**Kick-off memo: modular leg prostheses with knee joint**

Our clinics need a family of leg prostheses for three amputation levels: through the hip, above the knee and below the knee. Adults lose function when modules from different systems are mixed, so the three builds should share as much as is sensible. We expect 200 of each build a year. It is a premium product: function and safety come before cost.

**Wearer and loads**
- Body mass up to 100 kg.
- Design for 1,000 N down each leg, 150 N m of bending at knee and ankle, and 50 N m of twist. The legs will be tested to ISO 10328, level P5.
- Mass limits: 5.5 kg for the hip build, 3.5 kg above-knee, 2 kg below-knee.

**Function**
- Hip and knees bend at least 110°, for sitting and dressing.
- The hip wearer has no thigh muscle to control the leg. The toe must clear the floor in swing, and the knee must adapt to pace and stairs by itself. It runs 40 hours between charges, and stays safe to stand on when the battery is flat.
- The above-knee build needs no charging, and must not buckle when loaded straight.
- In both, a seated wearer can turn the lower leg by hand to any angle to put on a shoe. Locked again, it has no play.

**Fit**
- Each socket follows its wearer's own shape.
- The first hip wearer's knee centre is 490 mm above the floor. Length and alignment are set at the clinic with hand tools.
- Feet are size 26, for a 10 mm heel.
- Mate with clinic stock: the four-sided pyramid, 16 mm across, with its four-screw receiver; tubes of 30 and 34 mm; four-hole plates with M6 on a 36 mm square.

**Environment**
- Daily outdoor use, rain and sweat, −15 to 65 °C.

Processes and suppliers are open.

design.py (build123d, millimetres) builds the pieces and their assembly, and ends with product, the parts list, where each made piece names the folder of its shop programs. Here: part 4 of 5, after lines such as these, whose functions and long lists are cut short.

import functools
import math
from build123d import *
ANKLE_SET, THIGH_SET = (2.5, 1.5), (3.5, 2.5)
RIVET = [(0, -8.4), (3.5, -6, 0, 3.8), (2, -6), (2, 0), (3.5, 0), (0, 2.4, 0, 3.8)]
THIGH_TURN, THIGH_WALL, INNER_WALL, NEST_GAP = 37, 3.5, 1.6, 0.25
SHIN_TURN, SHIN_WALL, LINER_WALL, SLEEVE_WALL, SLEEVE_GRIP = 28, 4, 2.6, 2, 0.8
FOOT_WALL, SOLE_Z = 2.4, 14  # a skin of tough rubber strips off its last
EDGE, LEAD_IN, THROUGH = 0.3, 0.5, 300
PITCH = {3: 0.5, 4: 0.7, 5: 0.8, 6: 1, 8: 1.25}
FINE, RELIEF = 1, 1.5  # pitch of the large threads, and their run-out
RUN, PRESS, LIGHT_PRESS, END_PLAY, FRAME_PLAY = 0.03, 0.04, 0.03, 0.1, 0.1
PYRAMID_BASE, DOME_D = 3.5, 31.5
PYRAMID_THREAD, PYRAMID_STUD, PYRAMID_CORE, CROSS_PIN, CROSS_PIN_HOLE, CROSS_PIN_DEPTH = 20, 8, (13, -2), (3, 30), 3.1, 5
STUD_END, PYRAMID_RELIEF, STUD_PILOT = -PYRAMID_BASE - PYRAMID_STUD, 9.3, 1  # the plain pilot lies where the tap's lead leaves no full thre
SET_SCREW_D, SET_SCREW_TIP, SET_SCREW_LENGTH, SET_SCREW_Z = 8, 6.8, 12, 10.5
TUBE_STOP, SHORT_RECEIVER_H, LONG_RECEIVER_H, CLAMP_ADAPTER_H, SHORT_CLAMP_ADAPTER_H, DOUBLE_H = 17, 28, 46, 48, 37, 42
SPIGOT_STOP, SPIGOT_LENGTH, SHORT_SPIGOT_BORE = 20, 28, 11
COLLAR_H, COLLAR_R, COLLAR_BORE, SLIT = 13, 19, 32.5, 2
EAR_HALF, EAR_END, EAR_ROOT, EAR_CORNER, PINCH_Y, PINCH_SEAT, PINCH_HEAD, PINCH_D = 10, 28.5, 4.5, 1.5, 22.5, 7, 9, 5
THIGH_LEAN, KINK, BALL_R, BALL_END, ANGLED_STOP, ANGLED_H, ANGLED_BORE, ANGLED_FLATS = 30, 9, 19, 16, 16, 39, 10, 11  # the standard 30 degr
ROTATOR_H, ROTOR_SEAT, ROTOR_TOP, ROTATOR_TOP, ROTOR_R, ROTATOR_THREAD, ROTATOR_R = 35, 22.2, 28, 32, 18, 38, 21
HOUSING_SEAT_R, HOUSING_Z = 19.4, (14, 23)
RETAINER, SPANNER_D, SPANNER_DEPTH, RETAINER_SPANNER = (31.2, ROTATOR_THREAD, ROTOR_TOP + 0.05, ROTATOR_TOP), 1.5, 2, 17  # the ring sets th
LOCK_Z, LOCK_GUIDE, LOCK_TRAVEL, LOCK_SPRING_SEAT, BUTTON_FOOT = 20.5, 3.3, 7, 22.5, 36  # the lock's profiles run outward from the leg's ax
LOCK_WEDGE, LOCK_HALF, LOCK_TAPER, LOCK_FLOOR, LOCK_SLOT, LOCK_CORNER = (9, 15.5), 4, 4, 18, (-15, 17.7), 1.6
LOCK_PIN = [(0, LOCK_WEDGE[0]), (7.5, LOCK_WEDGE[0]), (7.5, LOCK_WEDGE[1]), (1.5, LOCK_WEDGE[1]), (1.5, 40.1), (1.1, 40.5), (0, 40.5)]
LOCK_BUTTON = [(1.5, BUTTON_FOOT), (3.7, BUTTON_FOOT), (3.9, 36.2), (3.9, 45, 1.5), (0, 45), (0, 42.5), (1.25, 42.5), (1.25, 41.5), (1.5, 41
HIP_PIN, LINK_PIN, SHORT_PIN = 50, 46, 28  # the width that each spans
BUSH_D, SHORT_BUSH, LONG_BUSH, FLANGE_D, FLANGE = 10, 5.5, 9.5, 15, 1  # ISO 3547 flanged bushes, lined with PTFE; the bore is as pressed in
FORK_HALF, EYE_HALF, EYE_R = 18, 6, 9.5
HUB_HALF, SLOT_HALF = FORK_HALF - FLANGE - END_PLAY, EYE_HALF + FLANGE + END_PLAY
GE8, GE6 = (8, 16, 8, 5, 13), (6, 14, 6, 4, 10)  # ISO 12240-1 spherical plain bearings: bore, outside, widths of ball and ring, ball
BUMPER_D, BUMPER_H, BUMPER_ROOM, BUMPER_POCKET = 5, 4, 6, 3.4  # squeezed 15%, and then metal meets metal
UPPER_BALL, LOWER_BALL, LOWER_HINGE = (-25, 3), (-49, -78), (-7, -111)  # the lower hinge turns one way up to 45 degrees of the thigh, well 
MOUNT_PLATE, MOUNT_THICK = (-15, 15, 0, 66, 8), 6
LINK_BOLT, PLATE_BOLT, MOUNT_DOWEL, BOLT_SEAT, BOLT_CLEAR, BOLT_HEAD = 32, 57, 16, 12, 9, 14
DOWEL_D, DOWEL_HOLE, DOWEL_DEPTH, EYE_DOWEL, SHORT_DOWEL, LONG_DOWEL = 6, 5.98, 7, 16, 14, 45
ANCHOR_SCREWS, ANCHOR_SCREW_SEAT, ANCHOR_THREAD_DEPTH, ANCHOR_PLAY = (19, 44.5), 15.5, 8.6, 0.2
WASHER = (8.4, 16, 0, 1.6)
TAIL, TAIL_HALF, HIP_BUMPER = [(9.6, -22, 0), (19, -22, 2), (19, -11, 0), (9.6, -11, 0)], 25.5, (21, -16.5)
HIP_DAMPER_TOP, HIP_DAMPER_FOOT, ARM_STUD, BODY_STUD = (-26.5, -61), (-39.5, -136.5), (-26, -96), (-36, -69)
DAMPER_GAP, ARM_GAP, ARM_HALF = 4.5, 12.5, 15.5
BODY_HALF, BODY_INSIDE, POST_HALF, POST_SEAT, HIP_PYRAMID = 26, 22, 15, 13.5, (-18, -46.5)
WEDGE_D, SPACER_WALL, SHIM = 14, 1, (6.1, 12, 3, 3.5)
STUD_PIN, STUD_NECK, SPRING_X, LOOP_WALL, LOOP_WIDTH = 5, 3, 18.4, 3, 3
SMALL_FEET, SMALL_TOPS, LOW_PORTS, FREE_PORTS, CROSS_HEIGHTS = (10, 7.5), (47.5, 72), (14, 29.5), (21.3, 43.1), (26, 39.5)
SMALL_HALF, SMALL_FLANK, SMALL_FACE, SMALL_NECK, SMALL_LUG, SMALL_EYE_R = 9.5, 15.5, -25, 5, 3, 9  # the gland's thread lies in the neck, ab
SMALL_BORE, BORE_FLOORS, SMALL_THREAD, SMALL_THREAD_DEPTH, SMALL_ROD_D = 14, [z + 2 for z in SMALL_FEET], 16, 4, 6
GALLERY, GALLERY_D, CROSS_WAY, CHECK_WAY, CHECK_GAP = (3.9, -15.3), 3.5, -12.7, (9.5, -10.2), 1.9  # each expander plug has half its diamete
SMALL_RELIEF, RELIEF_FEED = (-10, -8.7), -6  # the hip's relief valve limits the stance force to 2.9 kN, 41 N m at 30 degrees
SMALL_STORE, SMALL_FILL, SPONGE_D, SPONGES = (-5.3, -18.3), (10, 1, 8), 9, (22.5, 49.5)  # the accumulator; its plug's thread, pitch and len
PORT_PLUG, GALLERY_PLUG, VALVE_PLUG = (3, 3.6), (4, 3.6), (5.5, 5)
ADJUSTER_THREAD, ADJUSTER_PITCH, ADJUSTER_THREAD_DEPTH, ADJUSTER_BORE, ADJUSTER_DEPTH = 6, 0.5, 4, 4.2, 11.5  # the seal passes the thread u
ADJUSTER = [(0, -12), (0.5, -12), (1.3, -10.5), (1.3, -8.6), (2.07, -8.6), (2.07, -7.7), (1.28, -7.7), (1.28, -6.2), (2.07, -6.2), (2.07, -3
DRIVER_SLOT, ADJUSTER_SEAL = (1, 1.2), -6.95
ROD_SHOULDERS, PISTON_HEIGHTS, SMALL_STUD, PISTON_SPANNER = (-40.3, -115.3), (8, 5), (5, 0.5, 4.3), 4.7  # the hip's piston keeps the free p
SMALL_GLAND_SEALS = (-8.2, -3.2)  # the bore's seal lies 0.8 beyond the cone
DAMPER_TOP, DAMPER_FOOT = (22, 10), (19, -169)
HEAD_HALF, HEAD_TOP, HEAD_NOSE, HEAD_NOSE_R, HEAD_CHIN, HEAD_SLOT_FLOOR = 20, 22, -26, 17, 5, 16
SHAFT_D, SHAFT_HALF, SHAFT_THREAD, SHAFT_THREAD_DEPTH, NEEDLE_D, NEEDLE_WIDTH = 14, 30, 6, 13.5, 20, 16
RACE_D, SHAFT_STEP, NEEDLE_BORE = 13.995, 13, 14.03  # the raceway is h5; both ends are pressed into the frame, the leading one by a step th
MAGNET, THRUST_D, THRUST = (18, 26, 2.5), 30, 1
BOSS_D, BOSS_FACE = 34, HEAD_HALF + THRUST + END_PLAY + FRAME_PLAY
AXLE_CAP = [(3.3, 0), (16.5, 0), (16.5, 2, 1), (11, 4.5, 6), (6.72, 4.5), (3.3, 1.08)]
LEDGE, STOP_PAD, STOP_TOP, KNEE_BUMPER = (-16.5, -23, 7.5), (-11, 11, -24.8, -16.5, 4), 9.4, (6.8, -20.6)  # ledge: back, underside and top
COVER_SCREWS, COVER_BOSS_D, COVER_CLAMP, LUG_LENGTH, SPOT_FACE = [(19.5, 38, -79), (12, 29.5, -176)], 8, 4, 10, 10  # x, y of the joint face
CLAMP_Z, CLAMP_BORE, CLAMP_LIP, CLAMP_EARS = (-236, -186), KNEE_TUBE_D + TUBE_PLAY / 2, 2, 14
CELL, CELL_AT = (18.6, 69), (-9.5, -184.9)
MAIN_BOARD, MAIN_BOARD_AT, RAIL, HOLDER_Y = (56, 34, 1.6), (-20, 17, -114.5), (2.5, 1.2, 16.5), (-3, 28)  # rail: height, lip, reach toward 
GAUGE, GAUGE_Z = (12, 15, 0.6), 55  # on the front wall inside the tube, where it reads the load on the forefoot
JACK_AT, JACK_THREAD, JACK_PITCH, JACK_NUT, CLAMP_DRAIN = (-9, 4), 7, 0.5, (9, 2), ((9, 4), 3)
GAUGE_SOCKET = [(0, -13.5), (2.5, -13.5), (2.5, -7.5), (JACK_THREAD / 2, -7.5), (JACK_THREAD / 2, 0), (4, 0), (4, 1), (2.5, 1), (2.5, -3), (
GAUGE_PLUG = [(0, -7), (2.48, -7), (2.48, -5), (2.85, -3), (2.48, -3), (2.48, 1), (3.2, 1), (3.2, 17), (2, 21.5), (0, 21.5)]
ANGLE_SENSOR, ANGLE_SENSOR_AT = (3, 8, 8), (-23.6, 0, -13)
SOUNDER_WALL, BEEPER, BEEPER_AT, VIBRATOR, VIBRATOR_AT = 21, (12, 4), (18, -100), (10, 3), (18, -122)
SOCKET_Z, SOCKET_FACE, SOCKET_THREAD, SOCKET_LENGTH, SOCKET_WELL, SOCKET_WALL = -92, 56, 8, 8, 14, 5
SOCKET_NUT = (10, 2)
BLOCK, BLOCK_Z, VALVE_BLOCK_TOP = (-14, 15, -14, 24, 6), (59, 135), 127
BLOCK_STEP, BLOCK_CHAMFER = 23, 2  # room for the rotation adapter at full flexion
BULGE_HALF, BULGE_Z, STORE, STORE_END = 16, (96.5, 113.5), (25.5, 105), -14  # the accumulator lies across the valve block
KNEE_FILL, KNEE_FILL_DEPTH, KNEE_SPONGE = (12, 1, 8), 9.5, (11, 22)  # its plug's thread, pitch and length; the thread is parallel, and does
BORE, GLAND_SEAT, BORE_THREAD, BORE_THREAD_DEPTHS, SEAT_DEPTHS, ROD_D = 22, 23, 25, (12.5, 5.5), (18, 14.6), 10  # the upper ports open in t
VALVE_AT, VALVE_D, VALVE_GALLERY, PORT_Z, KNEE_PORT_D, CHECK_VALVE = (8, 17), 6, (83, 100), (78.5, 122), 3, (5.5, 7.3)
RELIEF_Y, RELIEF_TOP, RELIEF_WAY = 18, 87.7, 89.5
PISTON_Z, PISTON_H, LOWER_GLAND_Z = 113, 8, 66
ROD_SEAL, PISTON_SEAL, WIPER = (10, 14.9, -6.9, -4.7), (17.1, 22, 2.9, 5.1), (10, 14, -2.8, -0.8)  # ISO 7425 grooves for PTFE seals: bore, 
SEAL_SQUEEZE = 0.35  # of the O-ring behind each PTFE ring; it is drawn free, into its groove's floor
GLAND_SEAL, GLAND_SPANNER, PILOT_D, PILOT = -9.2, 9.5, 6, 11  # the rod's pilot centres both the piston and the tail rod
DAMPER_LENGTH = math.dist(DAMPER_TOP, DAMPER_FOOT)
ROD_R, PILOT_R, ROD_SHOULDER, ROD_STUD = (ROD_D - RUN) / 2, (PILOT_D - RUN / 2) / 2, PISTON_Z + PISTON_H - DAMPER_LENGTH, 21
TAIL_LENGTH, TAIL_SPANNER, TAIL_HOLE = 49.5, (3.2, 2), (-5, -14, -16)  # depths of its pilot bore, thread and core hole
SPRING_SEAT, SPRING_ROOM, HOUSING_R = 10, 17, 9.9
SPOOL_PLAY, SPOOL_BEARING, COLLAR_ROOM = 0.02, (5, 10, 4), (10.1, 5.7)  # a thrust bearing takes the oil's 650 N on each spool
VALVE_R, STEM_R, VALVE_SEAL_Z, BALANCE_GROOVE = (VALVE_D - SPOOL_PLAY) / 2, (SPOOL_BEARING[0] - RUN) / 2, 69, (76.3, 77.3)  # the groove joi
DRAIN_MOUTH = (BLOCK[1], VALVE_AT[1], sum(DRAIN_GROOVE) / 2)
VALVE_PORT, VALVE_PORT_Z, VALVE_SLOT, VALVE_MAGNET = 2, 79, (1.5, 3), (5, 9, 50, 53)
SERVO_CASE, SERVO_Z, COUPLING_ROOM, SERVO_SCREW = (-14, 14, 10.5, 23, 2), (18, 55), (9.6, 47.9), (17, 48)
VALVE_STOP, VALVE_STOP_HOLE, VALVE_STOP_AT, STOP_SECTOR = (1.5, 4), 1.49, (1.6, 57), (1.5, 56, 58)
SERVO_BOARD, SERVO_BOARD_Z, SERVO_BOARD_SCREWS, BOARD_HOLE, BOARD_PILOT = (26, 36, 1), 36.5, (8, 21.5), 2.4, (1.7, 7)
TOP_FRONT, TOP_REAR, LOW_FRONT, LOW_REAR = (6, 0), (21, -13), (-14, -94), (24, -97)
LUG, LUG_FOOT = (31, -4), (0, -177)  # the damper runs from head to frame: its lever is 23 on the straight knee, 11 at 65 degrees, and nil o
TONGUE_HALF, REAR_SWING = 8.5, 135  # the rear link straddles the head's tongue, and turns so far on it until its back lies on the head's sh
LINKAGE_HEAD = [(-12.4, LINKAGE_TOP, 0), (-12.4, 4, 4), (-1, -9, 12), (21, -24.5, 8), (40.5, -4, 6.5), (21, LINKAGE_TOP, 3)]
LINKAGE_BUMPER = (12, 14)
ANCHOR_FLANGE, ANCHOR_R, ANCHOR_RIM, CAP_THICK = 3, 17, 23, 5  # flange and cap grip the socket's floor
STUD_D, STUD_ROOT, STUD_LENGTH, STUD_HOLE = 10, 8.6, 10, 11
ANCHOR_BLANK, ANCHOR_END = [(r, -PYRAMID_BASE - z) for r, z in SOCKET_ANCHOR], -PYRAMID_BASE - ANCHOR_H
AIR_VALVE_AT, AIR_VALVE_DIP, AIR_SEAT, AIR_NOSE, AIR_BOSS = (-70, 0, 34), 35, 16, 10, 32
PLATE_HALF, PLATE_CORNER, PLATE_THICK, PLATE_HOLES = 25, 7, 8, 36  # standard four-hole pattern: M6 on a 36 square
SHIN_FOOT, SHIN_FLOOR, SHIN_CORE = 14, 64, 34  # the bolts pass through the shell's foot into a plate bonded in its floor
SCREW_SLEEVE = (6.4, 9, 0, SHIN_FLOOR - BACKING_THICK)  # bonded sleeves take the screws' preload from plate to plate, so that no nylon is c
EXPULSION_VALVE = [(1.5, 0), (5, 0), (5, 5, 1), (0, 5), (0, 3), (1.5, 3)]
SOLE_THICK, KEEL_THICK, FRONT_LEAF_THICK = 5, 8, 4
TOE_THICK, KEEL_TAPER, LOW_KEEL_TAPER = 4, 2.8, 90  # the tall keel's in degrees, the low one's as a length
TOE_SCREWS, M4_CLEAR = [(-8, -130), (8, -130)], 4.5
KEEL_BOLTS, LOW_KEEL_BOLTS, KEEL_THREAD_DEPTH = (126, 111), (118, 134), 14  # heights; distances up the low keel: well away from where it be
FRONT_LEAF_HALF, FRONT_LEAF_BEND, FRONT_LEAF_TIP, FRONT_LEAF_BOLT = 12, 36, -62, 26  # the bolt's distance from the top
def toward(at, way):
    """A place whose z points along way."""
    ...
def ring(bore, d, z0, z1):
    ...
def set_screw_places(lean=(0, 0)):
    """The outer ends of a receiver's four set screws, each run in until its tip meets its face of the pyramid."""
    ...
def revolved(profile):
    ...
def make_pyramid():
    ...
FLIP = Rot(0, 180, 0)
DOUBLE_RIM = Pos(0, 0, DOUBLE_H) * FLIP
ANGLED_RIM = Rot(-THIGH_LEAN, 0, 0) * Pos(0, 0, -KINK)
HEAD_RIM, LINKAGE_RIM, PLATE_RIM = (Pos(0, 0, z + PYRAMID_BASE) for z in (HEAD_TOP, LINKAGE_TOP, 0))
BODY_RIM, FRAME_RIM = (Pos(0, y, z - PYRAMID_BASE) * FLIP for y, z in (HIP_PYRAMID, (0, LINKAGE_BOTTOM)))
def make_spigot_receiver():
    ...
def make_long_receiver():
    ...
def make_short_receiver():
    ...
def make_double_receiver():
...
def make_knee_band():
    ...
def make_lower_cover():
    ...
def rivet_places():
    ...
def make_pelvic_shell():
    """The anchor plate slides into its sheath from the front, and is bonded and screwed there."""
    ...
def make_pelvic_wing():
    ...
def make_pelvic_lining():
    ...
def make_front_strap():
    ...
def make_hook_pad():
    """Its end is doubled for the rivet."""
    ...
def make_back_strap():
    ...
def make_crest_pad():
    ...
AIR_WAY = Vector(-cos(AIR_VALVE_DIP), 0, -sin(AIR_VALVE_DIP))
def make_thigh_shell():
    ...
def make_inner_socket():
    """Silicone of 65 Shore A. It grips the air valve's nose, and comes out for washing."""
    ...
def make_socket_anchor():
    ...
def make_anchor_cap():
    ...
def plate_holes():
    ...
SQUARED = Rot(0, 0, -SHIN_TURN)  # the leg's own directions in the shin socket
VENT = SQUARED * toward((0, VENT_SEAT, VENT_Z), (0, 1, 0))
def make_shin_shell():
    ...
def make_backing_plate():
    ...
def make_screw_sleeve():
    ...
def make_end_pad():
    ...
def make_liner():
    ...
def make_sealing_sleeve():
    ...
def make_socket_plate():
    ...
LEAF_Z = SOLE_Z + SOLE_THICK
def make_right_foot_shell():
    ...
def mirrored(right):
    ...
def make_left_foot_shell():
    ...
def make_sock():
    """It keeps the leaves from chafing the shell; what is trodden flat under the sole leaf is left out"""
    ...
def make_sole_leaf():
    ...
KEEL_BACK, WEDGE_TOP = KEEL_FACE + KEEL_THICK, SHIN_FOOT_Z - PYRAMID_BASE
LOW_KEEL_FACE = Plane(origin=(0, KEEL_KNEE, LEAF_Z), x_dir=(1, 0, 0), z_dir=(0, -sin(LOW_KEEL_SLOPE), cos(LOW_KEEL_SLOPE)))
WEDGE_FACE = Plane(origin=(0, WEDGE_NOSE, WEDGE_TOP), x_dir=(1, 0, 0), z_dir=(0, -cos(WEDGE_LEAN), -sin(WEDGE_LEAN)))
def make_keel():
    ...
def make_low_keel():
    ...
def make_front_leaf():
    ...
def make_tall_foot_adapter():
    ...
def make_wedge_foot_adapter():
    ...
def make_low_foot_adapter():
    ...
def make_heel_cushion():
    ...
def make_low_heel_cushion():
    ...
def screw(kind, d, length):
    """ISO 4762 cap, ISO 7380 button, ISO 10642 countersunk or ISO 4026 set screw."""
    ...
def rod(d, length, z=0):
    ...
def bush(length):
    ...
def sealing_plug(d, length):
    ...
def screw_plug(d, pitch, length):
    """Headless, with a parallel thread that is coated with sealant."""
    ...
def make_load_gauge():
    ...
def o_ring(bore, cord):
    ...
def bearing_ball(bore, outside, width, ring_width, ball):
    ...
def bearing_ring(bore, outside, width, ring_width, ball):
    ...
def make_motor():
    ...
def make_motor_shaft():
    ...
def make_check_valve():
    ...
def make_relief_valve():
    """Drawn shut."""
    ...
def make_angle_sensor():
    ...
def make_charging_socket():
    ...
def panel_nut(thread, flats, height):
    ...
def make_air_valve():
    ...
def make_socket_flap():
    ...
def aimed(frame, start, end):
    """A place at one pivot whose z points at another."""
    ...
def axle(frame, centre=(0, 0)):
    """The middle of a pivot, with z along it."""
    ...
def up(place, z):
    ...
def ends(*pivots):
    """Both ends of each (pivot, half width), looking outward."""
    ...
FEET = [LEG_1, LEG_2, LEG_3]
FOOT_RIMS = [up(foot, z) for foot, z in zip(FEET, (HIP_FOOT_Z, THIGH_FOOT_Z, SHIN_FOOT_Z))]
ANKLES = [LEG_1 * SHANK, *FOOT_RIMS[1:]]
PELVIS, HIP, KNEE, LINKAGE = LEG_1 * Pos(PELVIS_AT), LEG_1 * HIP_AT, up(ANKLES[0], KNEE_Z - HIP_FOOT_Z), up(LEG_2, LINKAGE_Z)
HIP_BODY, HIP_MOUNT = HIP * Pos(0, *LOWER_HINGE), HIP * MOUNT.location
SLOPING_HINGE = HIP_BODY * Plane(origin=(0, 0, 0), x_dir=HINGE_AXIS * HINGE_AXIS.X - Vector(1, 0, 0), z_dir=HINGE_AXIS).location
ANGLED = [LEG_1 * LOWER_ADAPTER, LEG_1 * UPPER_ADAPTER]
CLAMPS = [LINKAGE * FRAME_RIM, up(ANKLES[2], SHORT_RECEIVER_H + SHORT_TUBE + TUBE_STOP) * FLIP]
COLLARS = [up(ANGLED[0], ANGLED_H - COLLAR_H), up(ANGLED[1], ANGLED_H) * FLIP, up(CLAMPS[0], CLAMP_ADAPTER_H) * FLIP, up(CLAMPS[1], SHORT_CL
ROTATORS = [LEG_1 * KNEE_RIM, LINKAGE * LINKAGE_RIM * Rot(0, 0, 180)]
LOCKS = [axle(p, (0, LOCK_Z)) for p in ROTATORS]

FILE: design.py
DOUBLE = up(ROTATORS[1], ROTATOR_H)
ANCHOR = DOUBLE * DOUBLE_RIM
THIGH_SOCKET = up(DOUBLE, DOUBLE_H + PYRAMID_BASE + ANCHOR_FLANGE) * Rot(0, 0, 180 + THIGH_TURN)
PLATE = up(CLAMPS[1], -PYRAMID_BASE)
SHIN_SOCKET = up(PLATE * FLIP, PLATE_THICK) * Rot(0, 0, SHIN_TURN)
RIMS = [*ANKLES, *ROTATORS, ANGLED[1] * ANGLED_RIM, *CLAMPS, ANCHOR, ANGLED[0] * ANGLED_RIM, DOUBLE]
LEANS = {1: ANKLE_SET, 10: THIGH_SET}
CARRIERS = {"Tall foot adapter": FOOT_RIMS[0], "Low foot adapter": FOOT_RIMS[1], "Wedge foot adapter": FOOT_RIMS[2], "Knee head": ROTATORS[0], "Hip body": HIP_BODY * BODY_RIM,
            "Linkage head": ROTATORS[1], "Linkage frame": CLAMPS[0], "Socket anchor": ANCHOR, "Socket plate": CLAMPS[1]}
DAMPER = aimed(KNEE, DAMPER_FOOT, DAMPER_TOP)
GLANDS, VALVES = [up(DAMPER, BLOCK_Z[1]), up(DAMPER, LOWER_GLAND_Z) * FLIP], [DAMPER * Pos(x, y) for x, y in valve_places()]
SERVO = DAMPER * Plane(origin=(0, SERVO_CASE[3], SERVO_BOARD_Z), x_dir=(-1, 0, 0), z_dir=(0, 1, 0)).location
SMALL_LENGTHS = [math.dist(HIP_DAMPER_FOOT, HIP_DAMPER_TOP), math.dist(LUG_FOOT, LUG)]
SMALL = [aimed(HIP, HIP_DAMPER_FOOT, HIP_DAMPER_TOP), aimed(LINKAGE, LUG_FOOT, LUG) * Rot(0, 0, 180)]
SMALL_RODS = [up(p, length) for p, length in zip(SMALL, SMALL_LENGTHS)]
SMALL_EYES = [axle(p) for pair in zip(SMALL, SMALL_RODS) for p in pair]
SMALL_PISTONS, SMALL_GLANDS = [up(p, z - h) for p, z, h in zip(SMALL_RODS, ROD_SHOULDERS, PISTON_HEIGHTS)], [up(p, z) for p, z in zip(SMALL, SMALL_TOPS)]
DECKS = [up(p, -SMALL_NECK) for p in SMALL_GLANDS]
CROSS_WAYS = [up(p, z) for p, z in zip(SMALL, CROSS_HEIGHTS)]
ADJUSTERS = [p * toward(mouth, (0, -1, 0)) for k, p in enumerate(SMALL) for mouth in needle_places(k)]
BALLS = [axle(HIP, UPPER_BALL), axle(HIP, LOWER_BALL)]
HIP_PINS = [axle(HIP), SLOPING_HINGE, BALLS[1]]
LINK_PINS = [axle(KNEE, DAMPER_FOOT), *(axle(LINKAGE, c) for c in (TOP_FRONT, LOW_FRONT, LOW_REAR))]
SHORT_PINS = [BALLS[0], axle(KNEE, DAMPER_TOP), axle(LINKAGE, TOP_REAR)]
COVER_JOINTS = [KNEE * toward(p, (0, 1, 0)) for p in cover_screw_places()]
CHARGER, JACK = KNEE * toward((0, SOCKET_FACE, SOCKET_Z), (0, 1, 0)), KNEE * Pos(*JACK_AT, CLAMP_Z[1] - CLAMP_LIP) * FLIP

AT = {
    "Pelvic shell": [PELVIS], "Pelvic wing": [PELVIS], "Pelvic lining": [PELVIS], "Front strap": [PELVIS], "Hook pad": [PELVIS], "Back strap": [PELVIS], "Crest pad": [PELVIS],
    "Anchor plate": [HIP * ANCHOR_FRAME], "Anchor screw": [HIP_MOUNT * Pos(0, y, -ANCHOR_SCREW_SEAT) * FLIP for y in ANCHOR_SCREWS], "Hip plate": [HIP_MOUNT],
    "Hip bolt": [HIP_MOUNT * Pos(0, LINK_BOLT, BOLT_SEAT)], "Hip dowel": [HIP_MOUNT * Pos(0, MOUNT_DOWEL, LEAD_IN)],
    "Hip upper link": [HIP], "Hip rear link": [HIP], "Hip front link": [aimed(HIP, LOWER_BALL, UPPER_BALL)], "Hip body": [HIP_BODY], "Hip cover": [HIP_BODY],
    "Wedge washer": ends((SLOPING_HINGE, POST_SEAT + FLANGE + END_PLAY)),
    "Arm stud": ends((axle(HIP, ARM_STUD), ARM_GAP)), "Body stud": ends((axle(HIP, BODY_STUD), -BODY_HALF)),
    "Hip spring": [aimed(HIP * Pos(s * SPRING_X), ARM_STUD, BODY_STUD) for s in (1, -1)],
    "Hip bearing ring": BALLS, "Hip bearing ball": BALLS, "Upper spacer": ends((BALLS[0], 0)), "Lower spacer": ends((BALLS[1], 0)),
    "Small cylinder": SMALL[:1], "Swing cylinder": SMALL[1:], "Small rod": SMALL_RODS[:1], "Swing rod": SMALL_RODS[1:], "Swing spring": [up(SMALL[1], BORE_FLOORS[1])],
    "Hip sponge": [SMALL[0] * Pos(*SMALL_STORE, BORE_FLOORS[0])], "Swing sponge": [SMALL[1] * Pos(*SMALL_STORE, BORE_FLOORS[1])],
    "Small fill plug": [p * Pos(*SMALL_STORE) for p in DECKS],
    "Small piston": SMALL_PISTONS[:1], "Swing piston": SMALL_PISTONS[1:], "Small gland": SMALL_GLANDS, "Adjuster": ADJUSTERS,
    "Adjuster seal": [up(p, ADJUSTER_SEAL) for p in ADJUSTERS],
    "Small bore seal": [up(p, SMALL_GLAND_SEALS[0]) for p in SMALL_GLANDS],
    "Small rod seal": [up(p, SMALL_GLAND_SEALS[1]) for p in SMALL_GLANDS],
    "Eye bearing ring": SMALL_EYES, "Eye bearing ball": SMALL_EYES, "Damper spacer": ends(*((p, 0) for p in SMALL_EYES[:2])),
    "Foot spacer": ends((SMALL_EYES[2], 0)), "Eye shim": ends((SMALL_EYES[3], 0)),
    "Long dowel": [up(p, -LONG_DOWEL / 2) for p in SMALL_EYES[::2]], "Short dowel": [up(SMALL_EYES[1], -SHORT_DOWEL / 2)], "Eye dowel": [up(SMALL_EYES[3], -EYE_DOWEL / 2)],
    "Gallery plug": [p for top, cross in zip(DECKS, CROSS_WAYS) for p in (top * Pos(*GALLERY), cross * toward((SMALL_FLANK, CROSS_WAY, 0), (1, 0, 0)))],
    "Valve plug": [*(p * Pos(*CHECK_WAY) for p in DECKS), DAMPER * Pos(0, RELIEF_Y, VALVE_BLOCK_TOP), SMALL[0] * Pos(RELIEF_MOUTH)],
    "Port plug": [*(up(p, VALVE_BLOCK_TOP) for p in VALVES), DAMPER * toward((0, BLOCK[3], PORT_Z[0]), (0, 1, 0)), DAMPER * toward((BLOCK[1], VALVE_AT[1], RELIEF_WAY), (1, 0, 0)),
                  *(DAMPER * toward((x, y, z), (0, 1, 0)) for x, _ in valve_places() for y, z in zip((BLOCK[3], BLOCK_STEP), PORT_Z)),
                  DAMPER * toward(DRAIN_MOUTH, (1, 0, 0)), SMALL[0] * toward(FEED_MOUTH, (-1, 0, 0))],
    "Hip pin": HIP_PINS, "Link pin": LINK_PINS, "Short pin": SHORT_PINS,
    "End screw": ends(*((p, (span + END_PLAY) / 2) for pins, span in ((HIP_PINS, HIP_PIN), (LINK_PINS, LINK_PIN), (SHORT_PINS, SHORT_PIN)) for p in pins)),
    "Long bush": ends((HIP_PINS[0], HUB_HALF), (SLOPING_HINGE, POST_SEAT), *((p, HUB_HALF) for p in LINK_PINS[1:3])),
    "Bush": ends((LINK_PINS[0], EYE_HALF), (SHORT_PINS[1], EYE_HALF), (LINK_PINS[3], HUB_HALF), (SHORT_PINS[2], TONGUE_HALF)),
    "Bumper": [*(HIP * toward((s * HIP_BUMPER[0], TAIL[0][0] + BUMPER_POCKET, HIP_BUMPER[1]), (0, -1, 0)) for s in (1, -1)),
               *(KNEE * Pos(s * KNEE_BUMPER[0], KNEE_BUMPER[1], STOP_TOP - BUMPER_POCKET) for s in (1, -1)),
               *(LINKAGE * toward((s * LINKAGE_BUMPER[0], LINKAGE_HEAD[0][0] + BUMPER_POCKET, LINKAGE_BUMPER[1]), (0, -1, 0)) for s in (1, -1))],
    "Pyramid": list(CARRIERS.values()), "Cross pin": [up(axle(p, (0, -PYRAMID_BASE - CROSS_PIN_DEPTH)), -CROSS_PIN[1] / 2) for p in CARRIERS.values()],
    "Set screw": [rim * p for k, rim in enumerate(RIMS, 1) for p in set_screw_places(LEANS.get(k, (0, 0)))],
    "Angled adapter": ANGLED, "Clamp adapter": CLAMPS[:1], "Short clamp adapter": CLAMPS[1:], "Black collar": COLLARS[:2], "Silver collar": COLLARS[2:],
    "Pinch screw": [*(up(axle(p, (PINCH_Y, COLLAR_H / 2)), PINCH_SEAT) for p in COLLARS), up(axle(KNEE, (PINCH_Y, PINCH_Z)), PINCH_SEAT)],
    "Spigot receiver": ANKLES[:1], "Long receiver": ANKLES[1:2], "Short receiver": ANKLES[2:], "Double receiver": [DOUBLE],
    "Thigh tube": [up(ANGLED[0], ANGLED_STOP)], "Knee tube": [up(ANKLES[0], SPIGOT_STOP)], "Long tube": [up(ANKLES[1], TUBE_STOP)], "Short tube": [up(ANKLES[2], SHORT_RECEIVER_H)],
    "Rotator base": ROTATORS, "Rotator top": ROTATORS, "Rotator ring": ROTATORS,
    "Lock pin": LOCKS, "Lock housing": ROTATORS, "Lock button": LOCKS, "Lock spring": [up(p, LOCK_SPRING_SEAT) for p in LOCKS],
    "Knee frame": [KNEE], "Rear cover": [KNEE], "Knee head": [KNEE], "Knee shaft": [axle(KNEE)], "Tube clamp": [up(KNEE, CLAMP_Z[0])],
    "Needle bearing": ends((axle(KNEE), HEAD_HALF - MAGNET[2])), "Thrust washer": ends((axle(KNEE), BOSS_FACE - THRUST)),
    "Axle cap": ends((axle(KNEE), SHAFT_HALF)), "Knee magnet": ends((axle(KNEE), HEAD_HALF))[1:], "Angle sensor": [KNEE * Pos(ANGLE_SENSOR_AT)],
    "Sunk screw": ends((axle(KNEE), SHAFT_HALF + AXLE_CAP[-2][1])), "Socket screw": [PLATE * Pos(x, y) for x, y in plate_holes()],
    "Board holder": [KNEE], "Cover screw": [up(p, COVER_CLAMP) for p in COVER_JOINTS], "Charging socket": [CHARGER], "Socket flap": [CHARGER],
    "Socket nut": [up(CHARGER, -SOCKET_WALL)], "Gauge socket": [JACK], "Gauge nut": [up(JACK, -CLAMP_LIP)], "Gauge plug": [JACK],
    "Battery": [KNEE * Pos(0, *CELL_AT)], "Cell saddle": [KNEE], "Load gauge": [up(ANKLES[0], GAUGE_Z)],
    "Main board": [KNEE * Plane(origin=MAIN_BOARD_AT, x_dir=(0, 0, 1), z_dir=(1, 0, 0)).location],
    "Beeper": [KNEE * toward((SOUNDER_WALL, *BEEPER_AT), (-1, 0, 0))], "Vibrator": [KNEE * toward((SOUNDER_WALL, *VIBRATOR_AT), (-1, 0, 0))],
    "Knee cylinder": [DAMPER], "Spring housing": [DAMPER], "Extension spring": [up(DAMPER, SPRING_SEAT)], "Gland": GLANDS,
    "Piston": [up(DAMPER, PISTON_Z)], "Tail rod": [up(DAMPER, PISTON_Z)], "Piston rod": [up(DAMPER, DAMPER_LENGTH)],
    "Bore seal": [up(p, GLAND_SEAL) for p in GLANDS], "Piston seal": [up(DAMPER, PISTON_Z)], "Rod seal": GLANDS, "Wiper": GLANDS,
    "Relief valve": [DAMPER * Pos(0, RELIEF_Y, RELIEF_TOP), CROSS_WAYS[0] * Pos(*SMALL_RELIEF, CHECK_GAP + CHECK_VALVE[1])],
    "Knee sponge": [up(axle(DAMPER, STORE), STORE_END)], "Knee fill plug": [up(axle(DAMPER, STORE), BULGE_HALF)],
    "Rotary valve": VALVES[:1], "Extension spool": VALVES[1:], "Valve coupler": VALVES, "Valve magnet": VALVES,
    "Valve seal": [up(p, VALVE_SEAL_Z) for p in VALVES], "Valve motor": VALVES, "Valve motor shaft": VALVES,
    "Forward check valve": [*(p * Pos(*CHECK_WAY, -CHECK_GAP) for p in CROSS_WAYS), up(VALVES[0], VALVE_GALLERY[1])],
    "Reverse check valve": [*(p * Pos(*CHECK_WAY, CHECK_GAP + CHECK_VALVE[1]) for p in CROSS_WAYS), up(VALVES[1], VALVE_GALLERY[1])],
    "Spool bearing": [up(p, BLOCK_Z[0]) for p in VALVES], "Valve retainer": [DAMPER],
    "Valve stop": [DAMPER * toward((VALVE_AT[0] + VALVE_STOP_AT[0], VALVE_AT[1], VALVE_STOP_AT[1]), (1, 0, 0))],
    "Servo case": [DAMPER], "Servo screw": [DAMPER * Pos(0, *SERVO_SCREW) * FLIP], "Servo board": [SERVO],
    "Board screw": [SERVO * Pos(x, y, SERVO_BOARD[2]) for x, y in servo_board_holes()],
    "Linkage head": [LINKAGE], "Linkage front link": [LINKAGE], "Linkage rear link": [LINKAGE], "Linkage frame": [LINKAGE],
    "Upper cover": [LINKAGE], "Knee band": [LINKAGE], "Lower cover": [LINKAGE],
    "Socket anchor": [ANCHOR], "Anchor cap": [up(ANCHOR, ANCHOR_END) * FLIP],
    "Thigh shell": [THIGH_SOCKET], "Inner socket": [THIGH_SOCKET], "Air valve": [THIGH_SOCKET * toward(AIR_VALVE_AT, AIR_WAY)],
    "Socket plate": [PLATE], "Backing plate": [up(SHIN_SOCKET, SHIN_FLOOR) * SQUARED], "End pad": [SHIN_SOCKET], "Expulsion valve": [SHIN_SOCKET * VENT],
    "Screw sleeve": [PLATE * Pos(x, y, -PLATE_THICK - SCREW_SLEEVE[3]) for x, y in plate_holes()],
    "Shin shell": [SHIN_SOCKET], "Liner": [SHIN_SOCKET], "Sealing sleeve": [SHIN_SOCKET],
    "Right foot shell": FEET[::2], "Left foot shell": FEET[1:2], "Sole leaf": [up(p, SOLE_Z) for p in FEET], "Keel": FEET[::2], "Low keel": FEET[1:2], "Front leaf": FEET[2:],
    "Right sock": FEET[::2], "Left sock": FEET[1:2], "Heel cushion": FEET[::2], "Low heel cushion": FEET[1:2], "Tall foot adapter": FEET[:1], "Low foot adapter": FEET[1:2], "Wedge foot adapter": FEET[2:],
    "Thread-lock bolt": [*(FEET[0] * toward((0, KEEL_BACK, z), (0, 1, 0)) for z in KEEL_BOLTS), *(FEET[1] * LOW_KEEL_FACE.location * Pos(0, y) * FLIP for y in LOW_KEEL_BOLTS),
                    *(FEET[2] * toward((0, KEEL_BACK, z), (0, 1, 0)) for z in KEEL_BOLTS)],
    "Plate washer": [HIP_MOUNT * Pos(0, PLATE_BOLT, MOUNT_THICK)], "Plate bolt": [HIP_MOUNT * Pos(0, PLATE_BOLT, MOUNT_THICK + WASHER[3])],
    "Toe screw": [foot * Pos(x, y, LEAF_Z + TOE_THICK) for foot in FEET for x, y in TOE_SCREWS],

    "Leaf bolt": [FEET[2] * WEDGE_FACE.location * Pos(0, -FRONT_LEAF_BOLT, FRONT_LEAF_THICK)],
}


def placed(name, piece):
    return [place * piece for place in AT[name]]


# ======================================================================== the product's description
AL_7075, STAINLESS, HARD_STAINLESS, BRONZE, NYLON = "aluminium 7075-T6", "stainless steel 303", "stainless steel 420", "phosphor bronze", "PA12"
BEARING_STEEL, ALLOY_STEEL, CAST_ALLOY = "bearing steel 100Cr6", "alloy steel 42CrMo4", "aluminium A356"


def made(folder, material, finish, **more):
    return {"folder": folder, "material": material, "finish": finish, **more}


def thread(male, d, start, end, pitch=None):
    start, end = ([0, 0, p] if isinstance(p, (int, float)) else list(p) for p in (start, end))
    return {"male": male, "d": d, "pitch": pitch or PITCH[d], "from": start, "to": end}


def cylinder_threads(k):
    top, deck = SMALL_TOPS[k], SMALL_TOPS[k] - SMALL_NECK
    return [thread(False, SMALL_THREAD, top, top - SMALL_THREAD_DEPTH, FINE), thread(False, SMALL_FILL[0], (*SMALL_STORE, deck), (*SMALL_STORE, deck - SMALL_FILL[2] - RELIEF), FINE),
            *(thread(False, ADJUSTER_THREAD, mouth, Vector(mouth) + (0, ADJUSTER_THREAD_DEPTH, 0), ADJUSTER_PITCH) for mouth in needle_places(k))]


def piston_stud(k):
    return thread(True, SMALL_STUD[0], ROD_SHOULDERS[k] - PISTON_HEIGHTS[k], ROD_SHOULDERS[k] - 1, SMALL_STUD[1])


def seat_thread(rim):
    return thread(False, PYRAMID_THREAD, point(rim, 0, 0, -PYRAMID_BASE), point(rim, 0, 0, STUD_END), FINE)


def point(place, *p):
    return list((place * Pos(*p or (0, 0, 0))).position)


def way(place, *v):
    return list(((place * Pos(*v or (0, 0, 1))).position - place.position).normalized())


def copies(name, first, last=None):
    return [f"{name}-{k}" for k in range(first, (last or first) + 1)]


def pair(name, k):
    return copies(name, 2 * k - 1, 2 * k)


def each(k, *names):
    return [f"{name}-{k}" for name in names]


def set_screws(*rims):
    return [c for rim in rims for c in copies("Set screw", 4 * rim - 3, 4 * rim)]


PINS = [*copies("Hip pin", 1, 3), *copies("Link pin", 1, 4), *copies("Short pin", 1, 3)]


def with_screws(*pins):
    return [c for pin in pins for c in (pin, *pair("End screw", PINS.index(pin) + 1))]


def place_of(copy):
    name, _, k = copy.rpartition("-")
    return AT[name][int(k) - 1]


def first(*names):
    return {"put": list(names)}


def put(names, frame, direction, travel):
    return {"put": [names] if isinstance(names, str) else names, "from": way(frame, *direction), "travel": travel}


def steered(name, frame, *moves):
    """Straight moves, from its place outward."""
    return {"put": [name], "path": [list((frame * Pos(move)).position - frame.position) for move in moves]}


def axial(names, travel):
    """Each copy comes in along its own z; from below, if the travel is negative."""
    return [put(c, place_of(c), (0, 0, travel), abs(travel)) for c in ([names] if isinstance(names, str) else names)]


def group(name, *steps):
    return {"group": name, "steps": [s for step in steps for s in (step if isinstance(step, list) else [step])]}


def pinned(pin):
    return axial(pin, 60) + axial(with_screws(pin)[1:], 20)


def ball_joint(kind, k):
    return put(each(k, f"{kind} bearing ring", f"{kind} bearing ball"), place_of(f"{kind} bearing ring-{k}"), UP, 20)


def joint(name, kind, on, moves, place, limits=None, sense=1, **more):
    return {"name": name, "type": kind, "on": on, "moves": moves, "at": point(place), "axis": way(place, 0, 0, sense), **({"range": limits} if limits else {}), **more}


UP, DOWN, AHEAD, BEHIND, INNER, OUTER = (0, 0, 1), (0, 0, -1), (0, -1, 0), (0, 1, 0), (1, 0, 0), (-1, 0, 0)


CYLINDERS, RODS, SMALL_SPONGES = each(1, "Small cylinder", "Swing cylinder"), each(1, "Small rod", "Swing rod"), each(1, "Hip sponge", "Swing sponge")
SMALL_PISTON_NAMES, HIP_RELIEF = each(1, "Small piston", "Swing piston"), ["Relief valve-2", "Valve plug-4", "Port plug-10"]
SPOOLS, KNEE_PORT_PLUGS = each(1, "Rotary valve", "Extension spool"), copies("Port plug", 1, 9)
EYE_PINS, EYE_SPACERS = ["Long dowel-1", "Short dowel-1", "Long dowel-2", "Eye dowel-1"], [pair("Damper spacer", 1), pair("Damper spacer", 2), pair("Foot spacer", 1), pair("Eye shim", 1)]


def pyramid_of(carrier):
    return each(list(CARRIERS).index(carrier) + 1, "Pyramid", "Cross pin")


def with_pyramid(carrier):
    return [first(f"{carrier}-1"), *axial(pyramid_of(carrier), 45)]


def check_valves(k):
    return each(k, "Forward check valve", "Reverse check valve")


def small_cylinder(k):
    return [CYLINDERS[k - 1], SMALL_SPONGES[k - 1], *each(k, "Small gland", "Small rod seal", "Small bore seal", "Valve plug", "Small fill plug"), *pair("Gallery plug", k),
            *check_valves(k), f"Eye bearing ring-{2 * k - 1}", *copies("Adjuster", 3 * k - 2, 3 * k), *copies("Adjuster seal", 3 * k - 2, 3 * k)]


def small_rod(k):
    return [RODS[k - 1], SMALL_PISTON_NAMES[k - 1], f"Eye bearing ring-{2 * k}"]


def damper_pivot(k):
    return [EYE_PINS[k - 1], f"Eye bearing ball-{k}", *EYE_SPACERS[k - 1]]


def small_damper_steps(k, *inserts):
    adjusters = range(3 * k - 2, 3 * k + 1)
    return [group(f"small gland {k}", first(f"Small gland-{k}"), axial(each(k, "Small rod seal", "Small bore seal"), -10)),
            group(f"small rod {k}", first(RODS[k - 1]), ball_joint("Eye", 2 * k), put(f"@small gland {k}", SMALL[k - 1], DOWN, 40),
                  axial(SMALL_PISTON_NAMES[k - 1], -10)),
            *(group(f"adjuster {a}", first(f"Adjuster-{a}"), axial(f"Adjuster seal-{a}", -10)) for a in adjusters),
            group(f"small damper {k}", first(CYLINDERS[k - 1]), ball_joint("Eye", 2 * k - 1), axial([*check_valves(k), SMALL_SPONGES[k - 1], *inserts], 70),
                  axial([f"Valve plug-{k}", *pair("Gallery plug", k)], 10), put(f"@small rod {k}", SMALL[k - 1], UP, 40),
                  [put(f"@adjuster {a}", SMALL[k - 1], AHEAD, 15) for a in adjusters], axial([f"Small fill plug-{k}", *EYE_SPACERS[2 * k - 2], *EYE_SPACERS[2 * k - 1]], 10))]


def rotator_steps(k):
    pushed_in = [v * (LOCK_PIN[-1][1] - HOUSING_SEAT_R + EDGE) for v in way(LOCKS[k - 1], *DOWN)]
    return [group(f"rotator {k}", first(f"Rotator base-{k}"), steered(f"Lock pin-{k}", ROTATORS[k - 1], (LOCK_SLOT[1] - LOCK_PIN[-1][1] - EDGE, 0, 0), (0, 0, 20)),
                  {**put(f"Lock housing-{k}", ROTATORS[k - 1], DOWN, 30), "aside": {f"Lock pin-{k}": pushed_in}},
                  axial(each(k, "Lock spring", "Lock button", "Rotator top", "Rotator ring"), 30))]


def foot_steps(k, keel, cushion, shell, receiver, tube, *more):
    foot = FEET[k - 1]
    return [group(f"foot {k}", with_pyramid(list(CARRIERS)[k - 1]), put(keel, foot, (0, 1, -1), 30), axial(pair("Thread-lock bolt", k), 25), *more,
                  put(cushion, foot, DOWN, 40), put(f"Sole leaf-{k}", foot, DOWN, 20), axial(pair("Toe screw", k), 15),
                  {"put": [shell.replace("foot shell", "sock")], "in_place": "opened"},
                  put(shell, foot, (0, -1, -1), 220)),
            group(f"column {k}", first(f"@foot {k}"), axial(receiver, 25), axial(set_screws(k), 15), axial(tube, 40))]


if __name__ == "__main__":
    AT["Rivet"] = [PELVIS * place for place in rivet_places()]
    assembly = Compound(children=[
        *placed("Pelvic shell", make_pelvic_shell()),  # Pelvic shell
        *placed("Pelvic wing", make_pelvic_wing()),  # Pelvic wing
        *placed("Pelvic lining", make_pelvic_lining()),  # Pelvic lining
        *placed("Crest pad", make_crest_pad()),  # Crest pad
        *placed("Anchor plate", make_anchor_plate()),  # Anchor plate
        *placed("Hip plate", make_hip_plate()),  # Hip plate
        *placed("Hip upper link", make_hip_upper_link()),  # Hip upper link
        *placed("Hip rear link", make_hip_rear_link()),  # Hip rear link
        *placed("Hip front link", make_hip_front_link()),  # Hip front link
        *placed("Hip body", make_hip_body()),  # Hip body
        *placed("Hip cover", make_hip_cover()),  # Hip cover
        *placed("Wedge washer", make_wedge_washer()),  # Wedge washer
        *placed("Arm stud", make_arm_stud()),  # Arm stud
        *placed("Body stud", make_body_stud()),  # Body stud
        *placed("Upper spacer", make_upper_spacer()),  # Upper spacer
        *placed("Lower spacer", make_lower_spacer()),  # Lower spacer
        *placed("Damper spacer", make_damper_spacer()),  # Damper spacer
        *placed("Foot spacer", make_foot_spacer()),  # Foot spacer
        *placed("Small cylinder", make_small_cylinder()),  # Small cylinder
        *placed("Swing cylinder", make_swing_cylinder()),  # Swing cylinder
        *placed("Small rod", make_small_rod()),  # Small rod
        *placed("Swing rod", make_swing_rod()),  # Swing rod
        *placed("Swing spring", make_swing_spring()),  # Swing spring
        *placed("Small piston", make_small_piston()),  # Small piston
        *placed("Swing piston", make_swing_piston()),  # Swing piston
        *placed("Small gland", make_small_gland()),  # Small gland
        *placed("Adjuster", make_adjuster()),  # Adjuster
        *placed("Hip pin", make_hip_pin()),  # Hip pin
        *placed("Link pin", make_link_pin()),  # Link pin
        *placed("Short pin", make_short_pin()),  # Short pin
        *placed("Bumper", make_bumper()),  # Bumper
        *placed("Pyramid", make_pyramid()),  # Pyramid
        *placed("Angled adapter", make_angled_adapter()),  # Angled adapter
        *placed("Clamp adapter", make_clamp_adapter()),  # Clamp adapter
        *placed("Short clamp adapter", make_short_clamp_adapter()),  # Short clamp adapter
        *placed("Black collar", make_clamp_collar()),  # Black collar
        *placed("Silver collar", make_clamp_collar()),  # Silver collar
        *placed("Spigot receiver", make_spigot_receiver()),  # Spigot receiver
        *placed("Long receiver", make_long_receiver()),  # Long receiver
        *placed("Short receiver", make_short_receiver()),  # Short receiver
        *placed("Double receiver", make_double_receiver()),  # Double receiver
        *placed("Thigh tube", make_thigh_tube()),  # Thigh tube
        *placed("Knee tube", make_knee_tube()),  # Knee tube
        *placed("Long tube", make_long_tube()),  # Long tube
        *placed("Short tube", make_short_tube()),  # Short tube
        *placed("Rotator base", make_rotator_base()),  # Rotator base
        *placed("Rotator top", make_rotator_top()),  # Rotator top
        *placed("Rotator ring", make_rotator_ring()),  # Rotator ring
        *placed("Lock pin", make_lock_pin()),  # Lock pin
        *placed("Lock housing", make_lock_housing()),  # Lock housing
        *placed("Lock button", make_lock_button()),  # Lock button
        *placed("Lock spring", make_lock_spring()),  # Lock spring
        *placed("Knee frame", make_knee_frame()),  # Knee frame
        *placed("Board holder", make_board_holder()),  # Board holder
        *placed("Rear cover", make_rear_cover()),  # Rear cover
        *placed("Knee head", make_knee_head()),  # Knee head
        *placed("Knee shaft", make_knee_shaft()),  # Knee shaft
        *placed("Tube clamp", make_tube_clamp()),  # Tube clamp
        *placed("Thrust washer", make_thrust_washer()),  # Thrust washer
        *placed("Axle cap", make_axle_cap()),  # Axle cap
        *placed("Cell saddle", make_cell_saddle()),  # Cell saddle
        *placed("Main board", make_main_board()),  # Main board
        *placed("Servo board", make_servo_board()),  # Servo board
        *placed("Knee cylinder", make_knee_cylinder()),  # Knee cylinder
        *placed("Spring housing", make_spring_housing()),  # Spring housing
        *placed("Extension spring", make_extension_spring()),  # Extension spring
        *placed("Gland", make_gland()),  # Gland
        *placed("Piston", make_piston()),  # Piston
        *placed("Tail rod", make_tail_rod()),  # Tail rod
        *placed("Piston rod", make_piston_rod()),  # Piston rod
        *placed("Rotary valve", make_rotary_valve()),  # Rotary valve
        *placed("Extension spool", make_extension_spool()),  # Extension spool
        *placed("Valve coupler", make_valve_coupler()),  # Valve coupler
        *placed("Valve retainer", make_valve_retainer()),  # Valve retainer
        *placed("Servo case", make_servo_case()),  # Servo case
        *placed("Linkage head", make_linkage_head()),  # Linkage head
        *placed("Linkage front link", make_linkage_front_link()),  # Linkage front link
        *placed("Linkage rear link", make_linkage_rear_link()),  # Linkage rear link
        *placed("Linkage frame", make_linkage_frame()),  # Linkage frame
        *placed("Upper cover", make_upper_cover()),  # Upper cover
        *placed("Knee band", make_knee_band()),  # Knee band
        *placed("Lower cover", make_lower_cover()),  # Lower cover
        *placed("Socket anchor", make_socket_anchor()),  # Socket anchor
        *placed("Anchor cap", make_anchor_cap()),  # Anchor cap
        *placed("Thigh shell", make_thigh_shell()),  # Thigh shell
        *placed("Inner socket", make_inner_socket()),  # Inner socket
        *placed("Socket plate", make_socket_plate()),  # Socket plate
        *placed("Backing plate", make_backing_plate()),  # Backing plate
        *placed("Screw sleeve", make_screw_sleeve()),  # Screw sleeve
        *placed("Shin shell", make_shin_shell()),  # Shin shell
        *placed("Liner", make_liner()),  # Liner
        *placed("Sealing sleeve", make_sealing_sleeve()),  # Sealing sleeve
        *placed("Right foot shell", make_right_foot_shell()),  # Right foot shell
        *placed("Left foot shell", make_left_foot_shell()),  # Left foot shell
        *placed("Sole leaf", make_sole_leaf()),  # Sole leaf
        *placed("Keel", make_keel()),  # Keel
        *placed("Low keel", make_low_keel()),  # Low keel
        *placed("Front leaf", make_front_leaf()),  # Front leaf
        *placed("Heel cushion", make_heel_cushion()),  # Heel cushion
        *placed("Low heel cushion", make_low_heel_cushion()),  # Low heel cushion
        *placed("Tall foot adapter", make_tall_foot_adapter()),  # Tall foot adapter
        *placed("Low foot adapter", make_low_foot_adapter()),  # Low foot adapter
        *placed("Wedge foot adapter", make_wedge_foot_adapter()),  # Wedge foot adapter
        *placed("Hip bolt", screw("cap", 8, 20)),  # Hip bolt
        *placed("Thread-lock bolt", screw("button", 8, 20)),  # Thread-lock bolt
        *placed("Plate washer", ring(*WASHER)),  # Plate washer
        *placed("Toe screw", screw("sunk", 4, 8)),  # Toe screw
        *placed("Anchor screw", screw("sunk", 4, 12)),  # Anchor screw
        *placed("Socket screw", screw("sunk", 6, 70)),  # Socket screw
        *placed("Plate bolt", screw("button", 8, 16)),  # Plate bolt
        *placed("Leaf bolt", screw("button", 6, 12)),  # Leaf bolt
        *placed("End screw", screw("button", 5, 8)),  # End screw
        *placed("Set screw", screw("set", SET_SCREW_D, SET_SCREW_LENGTH)),  # Set screw
        *placed("Pinch screw", screw("cap", PINCH_D, 16)),  # Pinch screw
        *placed("Sunk screw", screw("sunk", 6, 16)),  # Sunk screw
        *placed("Cover screw", screw("cap", 3, 8)),  # Cover screw
        *placed("Servo screw", screw("cap", 3, 16)),  # Servo screw
        *placed("Board screw", screw("button", 2.2, 6.5)),  # Board screw
        *placed("Rivet", revolved(RIVET)),  # Rivet
        *placed("Hip dowel", rod(DOWEL_D, 12)),  # Hip dowel
        *placed("Cross pin", rod(*CROSS_PIN)),  # Cross pin
        *placed("Eye dowel", rod(DOWEL_D, EYE_DOWEL)),  # Eye dowel
        *placed("Short dowel", rod(DOWEL_D, SHORT_DOWEL)),  # Short dowel
        *placed("Long dowel", rod(DOWEL_D, LONG_DOWEL)),  # Long dowel
        *placed("Valve stop", rod(*VALVE_STOP)),  # Valve stop
        *placed("Eye shim", ring(*SHIM)),  # Eye shim
        *placed("Bush", bush(SHORT_BUSH)),  # Bush
        *placed("Long bush", bush(LONG_BUSH)),  # Long bush
        *placed("Hip spring", make_hip_spring()),  # Hip spring
        *placed("Spool bearing", ring(*SPOOL_BEARING[:2], 0, SPOOL_BEARING[2])),  # Spool bearing
        *placed("Hip bearing ring", bearing_ring(*GE8)),  # Hip bearing ring
        *placed("Hip bearing ball", bearing_ball(*GE8)),  # Hip bearing ball
        *placed("Eye bearing ring", bearing_ring(*GE6)),  # Eye bearing ring
        *placed("Eye bearing ball", bearing_ball(*GE6)),  # Eye bearing ball
        *placed("Needle bearing", ring(NEEDLE_BORE, NEEDLE_D, -NEEDLE_WIDTH, 0)),  # Needle bearing
        *placed("Adjuster seal", o_ring(2.5, 1)),  # Adjuster seal
        *placed("Valve seal", o_ring(4.2, 1)),  # Valve seal
        *placed("Small rod seal", o_ring(5.8, 1.5)),  # Small rod seal
        *placed("Rod seal", ring(ROD_SEAL[0], ROD_SEAL[1] + 2 * SEAL_SQUEEZE, *ROD_SEAL[2:])),  # Rod seal
        *placed("Piston seal", ring(PISTON_SEAL[0] - 2 * SEAL_SQUEEZE, *PISTON_SEAL[1:])),  # Piston seal
        *placed("Wiper", ring(*WIPER)),  # Wiper
        *placed("Small bore seal", o_ring(11.5, 1.5)),  # Small bore seal
        *placed("Bore seal", o_ring(20.5, 1.5)),  # Bore seal
        *placed("Port plug", sealing_plug(*PORT_PLUG)),  # Port plug
        *placed("Gallery plug", sealing_plug(*GALLERY_PLUG)),  # Gallery plug
        *placed("Valve plug", sealing_plug(*VALVE_PLUG)),  # Valve plug
        *placed("Small fill plug", screw_plug(*SMALL_FILL)),  # Small fill plug
        *placed("Knee fill plug", screw_plug(*KNEE_FILL)),  # Knee fill plug
        *placed("Hip sponge", rod(SPONGE_D, SPONGES[0])),  # Hip sponge
        *placed("Swing sponge", rod(SPONGE_D, SPONGES[1])),  # Swing sponge
        *placed("Knee sponge", rod(*KNEE_SPONGE)),  # Knee sponge
        *placed("Forward check valve", make_check_valve()),  # Forward check valve
        *placed("Reverse check valve", make_check_valve()),  # Reverse check valve
        *placed("Relief valve", make_relief_valve()),  # Relief valve
        *placed("Valve motor", make_motor()),  # Valve motor
        *placed("Valve motor shaft", make_motor_shaft()),  # Valve motor shaft
        *placed("Valve magnet", ring(*VALVE_MAGNET)),  # Valve magnet
        *placed("Knee magnet", ring(*MAGNET[:2], -MAGNET[2], 0)),  # Knee magnet
        *placed("Angle sensor", make_angle_sensor()),  # Angle sensor
        *placed("Load gauge", make_load_gauge()),  # Load gauge
        *placed("Gauge socket", revolved(GAUGE_SOCKET)),  # Gauge socket
        *placed("Gauge nut", panel_nut(JACK_THREAD, *JACK_NUT)),  # Gauge nut
        *placed("Gauge plug", revolved(GAUGE_PLUG)),  # Gauge plug
        *placed("Battery", rod(*CELL)),  # Battery
        *placed("Beeper", rod(*BEEPER)),  # Beeper
        *placed("Vibrator", rod(*VIBRATOR)),  # Vibrator
        *placed("Charging socket", make_charging_socket()),  # Charging socket
        *placed("Socket nut", panel_nut(SOCKET_THREAD, *SOCKET_NUT)),  # Socket nut
        *placed("Socket flap", make_socket_flap()),  # Socket flap
        *placed("Right sock", make_sock()),  # Right sock
        *placed("Left sock", mirrored(make_sock())),  # Left sock
        *placed("Air valve", make_air_valve()),  # Air valve
        *placed("Expulsion valve", revolved(EXPULSION_VALVE)),  # Expulsion valve
        *placed("End pad", make_end_pad()),  # End pad
        *placed("Front strap", make_front_strap()),  # Front strap
        *placed("Hook pad", make_hook_pad()),  # Hook pad
        *placed("Back strap", make_back_strap()),  # Back strap
    ])

    pieces = {
        "Pelvic shell": made("pelvic_shell", NYLON, "#ecebee plastic"),
        "Pelvic wing": made("pelvic_wing", NYLON, "#ecebee plastic"),
        "Pelvic lining": made("pelvic_lining", "rubber CR", "#1a171a rubber"),
        "Crest pad": made("crest_pad", NYLON, "#262427 plastic"),
        "Anchor plate": made("anchor_plate", AL_7075, "aluminium"),
        "Hip plate": made("hip_plate", AL_7075, "aluminium"),
        "Hip upper link": made("hip_upper_link", AL_7075, "#57545a anodised"),
        "Hip rear link": made("hip_rear_link", AL_7075, "aluminium"),
        "Hip front link": made("hip_front_link", STAINLESS, "stainless steel"),
        "Hip body": made("hip_body", AL_7075, "aluminium", threads=[seat_thread(BODY_RIM)]),
        "Hip cover": made("hip_cover", NYLON, "#56504e plastic"),
        "Wedge washer": made("wedge_washer", STAINLESS, "stainless steel"),
        "Arm stud": made("arm_stud", STAINLESS, "stainless steel"),
        "Body stud": made("body_stud", STAINLESS, "stainless steel"),
        "Upper spacer": made("upper_spacer", "acetal (POM)", "black plastic"),
        "Lower spacer": made("lower_spacer", STAINLESS, "stainless steel"),
        "Damper spacer": made("damper_spacer", STAINLESS, "stainless steel"),
        "Foot spacer": made("foot_spacer", STAINLESS, "stainless steel"),
        "Small cylinder": made("small_cylinder", AL_7075, "#3a383b anodised", threads=cylinder_threads(0)),
        "Swing cylinder": made("swing_cylinder", AL_7075, "#3a383b anodised", threads=cylinder_threads(1)),
        "Small rod": made("small_rod", ALLOY_STEEL, "chrome", threads=[piston_stud(0)]),
        "Swing rod": made("swing_rod", ALLOY_STEEL, "chrome", threads=[piston_stud(1)]),
        "Swing spring": made("swing_spring", "spring steel", "steel"),
        "Small piston": made("small_piston", BRONZE, "bronze", threads=[thread(False, SMALL_STUD[0], 0, PISTON_HEIGHTS[0], SMALL_STUD[1])]),
        "Swing piston": made("swing_piston", BRONZE, "bronze", threads=[thread(False, SMALL_STUD[0], 0, PISTON_HEIGHTS[1], SMALL_STUD[1])]),
        "Small gland": made("small_gland", BRONZE, "bronze", threads=[thread(True, SMALL_THREAD, 0, -4, FINE)]),
        "Adjuster": made("adjuster", STAINLESS, "stainless steel", threads=[thread(True, ADJUSTER_THREAD, 0, ADJUSTER[-4][1], ADJUSTER_PITCH)]),
        "Hip pin": made("hip_pin", HARD_STAINLESS, "stainless steel"),
        "Link pin": made("link_pin", HARD_STAINLESS, "stainless steel"),
        "Short pin": made("short_pin", HARD_STAINLESS, "stainless steel"),
        "Bumper": made("bumper", "rubber NBR", "black rubber"),
        "Pyramid": made("pyramid", HARD_STAINLESS, "stainless steel", threads=[thread(True, PYRAMID_THREAD, STUD_END + STUD_PILOT, -PYRAMID_BASE - RELIEF, FINE)]),
        "Angled adapter": made("angled_adapter", HARD_STAINLESS, "stainless steel"),
        "Clamp adapter": made("clamp_adapter", HARD_STAINLESS, "stainless steel"),
        "Short clamp adapter": made("short_clamp_adapter", HARD_STAINLESS, "stainless steel"),
        "Black collar": made("clamp_collar", AL_7075, "#242226 anodised"),
        "Silver collar": made("clamp_collar", AL_7075, "aluminium"),
        "Spigot receiver": made("spigot_receiver", HARD_STAINLESS, "stainless steel"),
        "Long receiver": made("long_receiver", HARD_STAINLESS, "stainless steel"),
        "Short receiver": made("short_receiver", HARD_STAINLESS, "stainless steel"),
        "Double receiver": made("double_receiver", HARD_STAINLESS, "stainless steel"),
        "Thigh tube": made("thigh_tube", AL_7075, "aluminium"),
        "Knee tube": made("knee_tube", AL_7075, "aluminium"),
        "Long tube": made("long_tube", AL_7075, "aluminium"),
        "Short tube": made("short_tube", AL_7075, "aluminium"),
        "Rotator base": made("rotator_base", HARD_STAINLESS, "steel", threads=[thread(False, ROTATOR_THREAD, ROTATOR_TOP, ROTOR_TOP, FINE)]),
        "Rotator top": made("rotator_top", HARD_STAINLESS, "steel"),
        "Rotator ring": made("rotator_ring", BRONZE, "nickel", threads=[thread(True, ROTATOR_THREAD, *RETAINER[2:], FINE)]),
        "Lock pin": made("lock_pin", HARD_STAINLESS, "stainless steel", threads=[thread(True, 3, BUTTON_FOOT - 1, LOCK_PIN[-1][1])]),
        "Lock housing": made("lock_housing", NYLON, "#626064 plastic"),
        "Lock button": made("lock_button", AL_7075, "#48464a anodised", threads=[thread(False, 3, BUTTON_FOOT, LOCK_BUTTON[-1][1])]),
        "Lock spring": made("lock_spring", "stainless steel 304", "stainless steel"),
        "Knee frame": made("knee_frame", CAST_ALLOY, "#7c797e paint"),
        "Board holder": made("board_holder", NYLON, "black plastic"),
        "Rear cover": made("rear_cover", NYLON, "#8a878b paint"),
        "Knee head": made("knee_head", AL_7075, "#626064 anodised", threads=[seat_thread(HEAD_RIM)]),
        "Knee shaft": made("knee_shaft", BEARING_STEEL, "chrome"),
        "Tube clamp": made("tube_clamp", AL_7075, "aluminium"),
        "Thrust washer": made("thrust_washer", "acetal (POM)", "white plastic"),
        "Axle cap": made("axle_cap", AL_7075, "#626064 anodised"),
        "Cell saddle": made("cell_saddle", NYLON, "black plastic", flexible=True),
        "Main board": made("main_board", "FR4", "green plastic"),
        "Servo board": made("servo_board", "FR4", "green plastic"),
        "Knee cylinder": made("knee_cylinder", AL_7075, "#3a383b anodised", threads=[
            *(thread(False, BORE_THREAD, z, z + way * depth, FINE) for z, way, depth in zip(BLOCK_Z, (1, -1), BORE_THREAD_DEPTHS)),
            thread(False, KNEE_FILL[0], (BULGE_HALF, *STORE), (BULGE_HALF - KNEE_FILL_DEPTH, *STORE), KNEE_FILL[1])]),
        "Spring housing": made("spring_housing", AL_7075, "aluminium", threads=[thread(True, BORE_THREAD, LOWER_GLAND_Z, BLOCK_Z[0], FINE)]),
        "Extension spring": made("extension_spring", "spring steel", "steel"),
        "Gland": made("gland", BRONZE, "bronze", threads=[thread(True, BORE_THREAD, 0, -5, FINE)]),
        "Piston": made("piston", BRONZE, "bronze"),
        "Tail rod": made("tail_rod", ALLOY_STEEL, "chrome", threads=[thread(False, 5, *TAIL_HOLE[:2])]),
        "Piston rod": made("piston_rod", ALLOY_STEEL, "chrome", threads=[thread(True, 5, ROD_SHOULDER - ROD_STUD, ROD_SHOULDER - PILOT - RELIEF)]),
        "Rotary valve": made("rotary_valve", HARD_STAINLESS, "stainless steel"),
        "Extension spool": made("extension_spool", HARD_STAINLESS, "stainless steel"),
        "Valve coupler": made("valve_coupler", BRONZE, "bronze"),
        "Valve retainer": made("valve_retainer", AL_7075, "aluminium"),
        "Servo case": made("servo_case", NYLON, "black plastic"),
        "Linkage head": made("linkage_head", AL_7075, "aluminium", threads=[seat_thread(LINKAGE_RIM)]),
        "Linkage front link": made("linkage_front_link", AL_7075, "aluminium"),
        "Linkage rear link": made("linkage_rear_link", AL_7075, "aluminium"),
        "Linkage frame": made("linkage_frame", AL_7075, "aluminium", threads=[seat_thread(FRAME_RIM)]),
        "Upper cover": made("upper_cover", NYLON, "#a4a1a5 plastic"),
        "Knee band": made("knee_band", NYLON, "#716b6e plastic"),
        "Lower cover": made("lower_cover", NYLON, "#9c9495 plastic"),
        "Socket anchor": made("socket_anchor", AL_7075, "aluminium", threads=[thread(False, STUD_D, ANCHOR_END, ANCHOR_END + STUD_HOLE, FINE), seat_thread(Location())]),
        "Anchor cap": made("anchor_cap", AL_7075, "aluminium", threads=[thread(True, STUD_D, -STUD_LENGTH, -RELIEF, FINE)]),
        "Thigh shell": made("thigh_shell", NYLON, "#433d42 paint"),
        "Inner socket": made("inner_socket", "silicone", "#dddae8 rubber"),
        "Socket plate": made("socket_plate", AL_7075, "#8a888b anodised", threads=[seat_thread(PLATE_RIM)]),
        "Backing plate": made("backing_plate", AL_7075, "aluminium"),
        "Screw sleeve": made("screw_sleeve", AL_7075, "aluminium"),
        "Shin shell": made("shin_shell", NYLON, "#858386 paint"),
        "Liner": made("liner", "silicone", "#9a9a9c rubber"),
        "Sealing sleeve": made("sealing_sleeve", "silicone", "#434144 rubber"),
        "Right foot shell": made("right_foot_shell", "rubber EPDM", "#d2a288 plastic"),
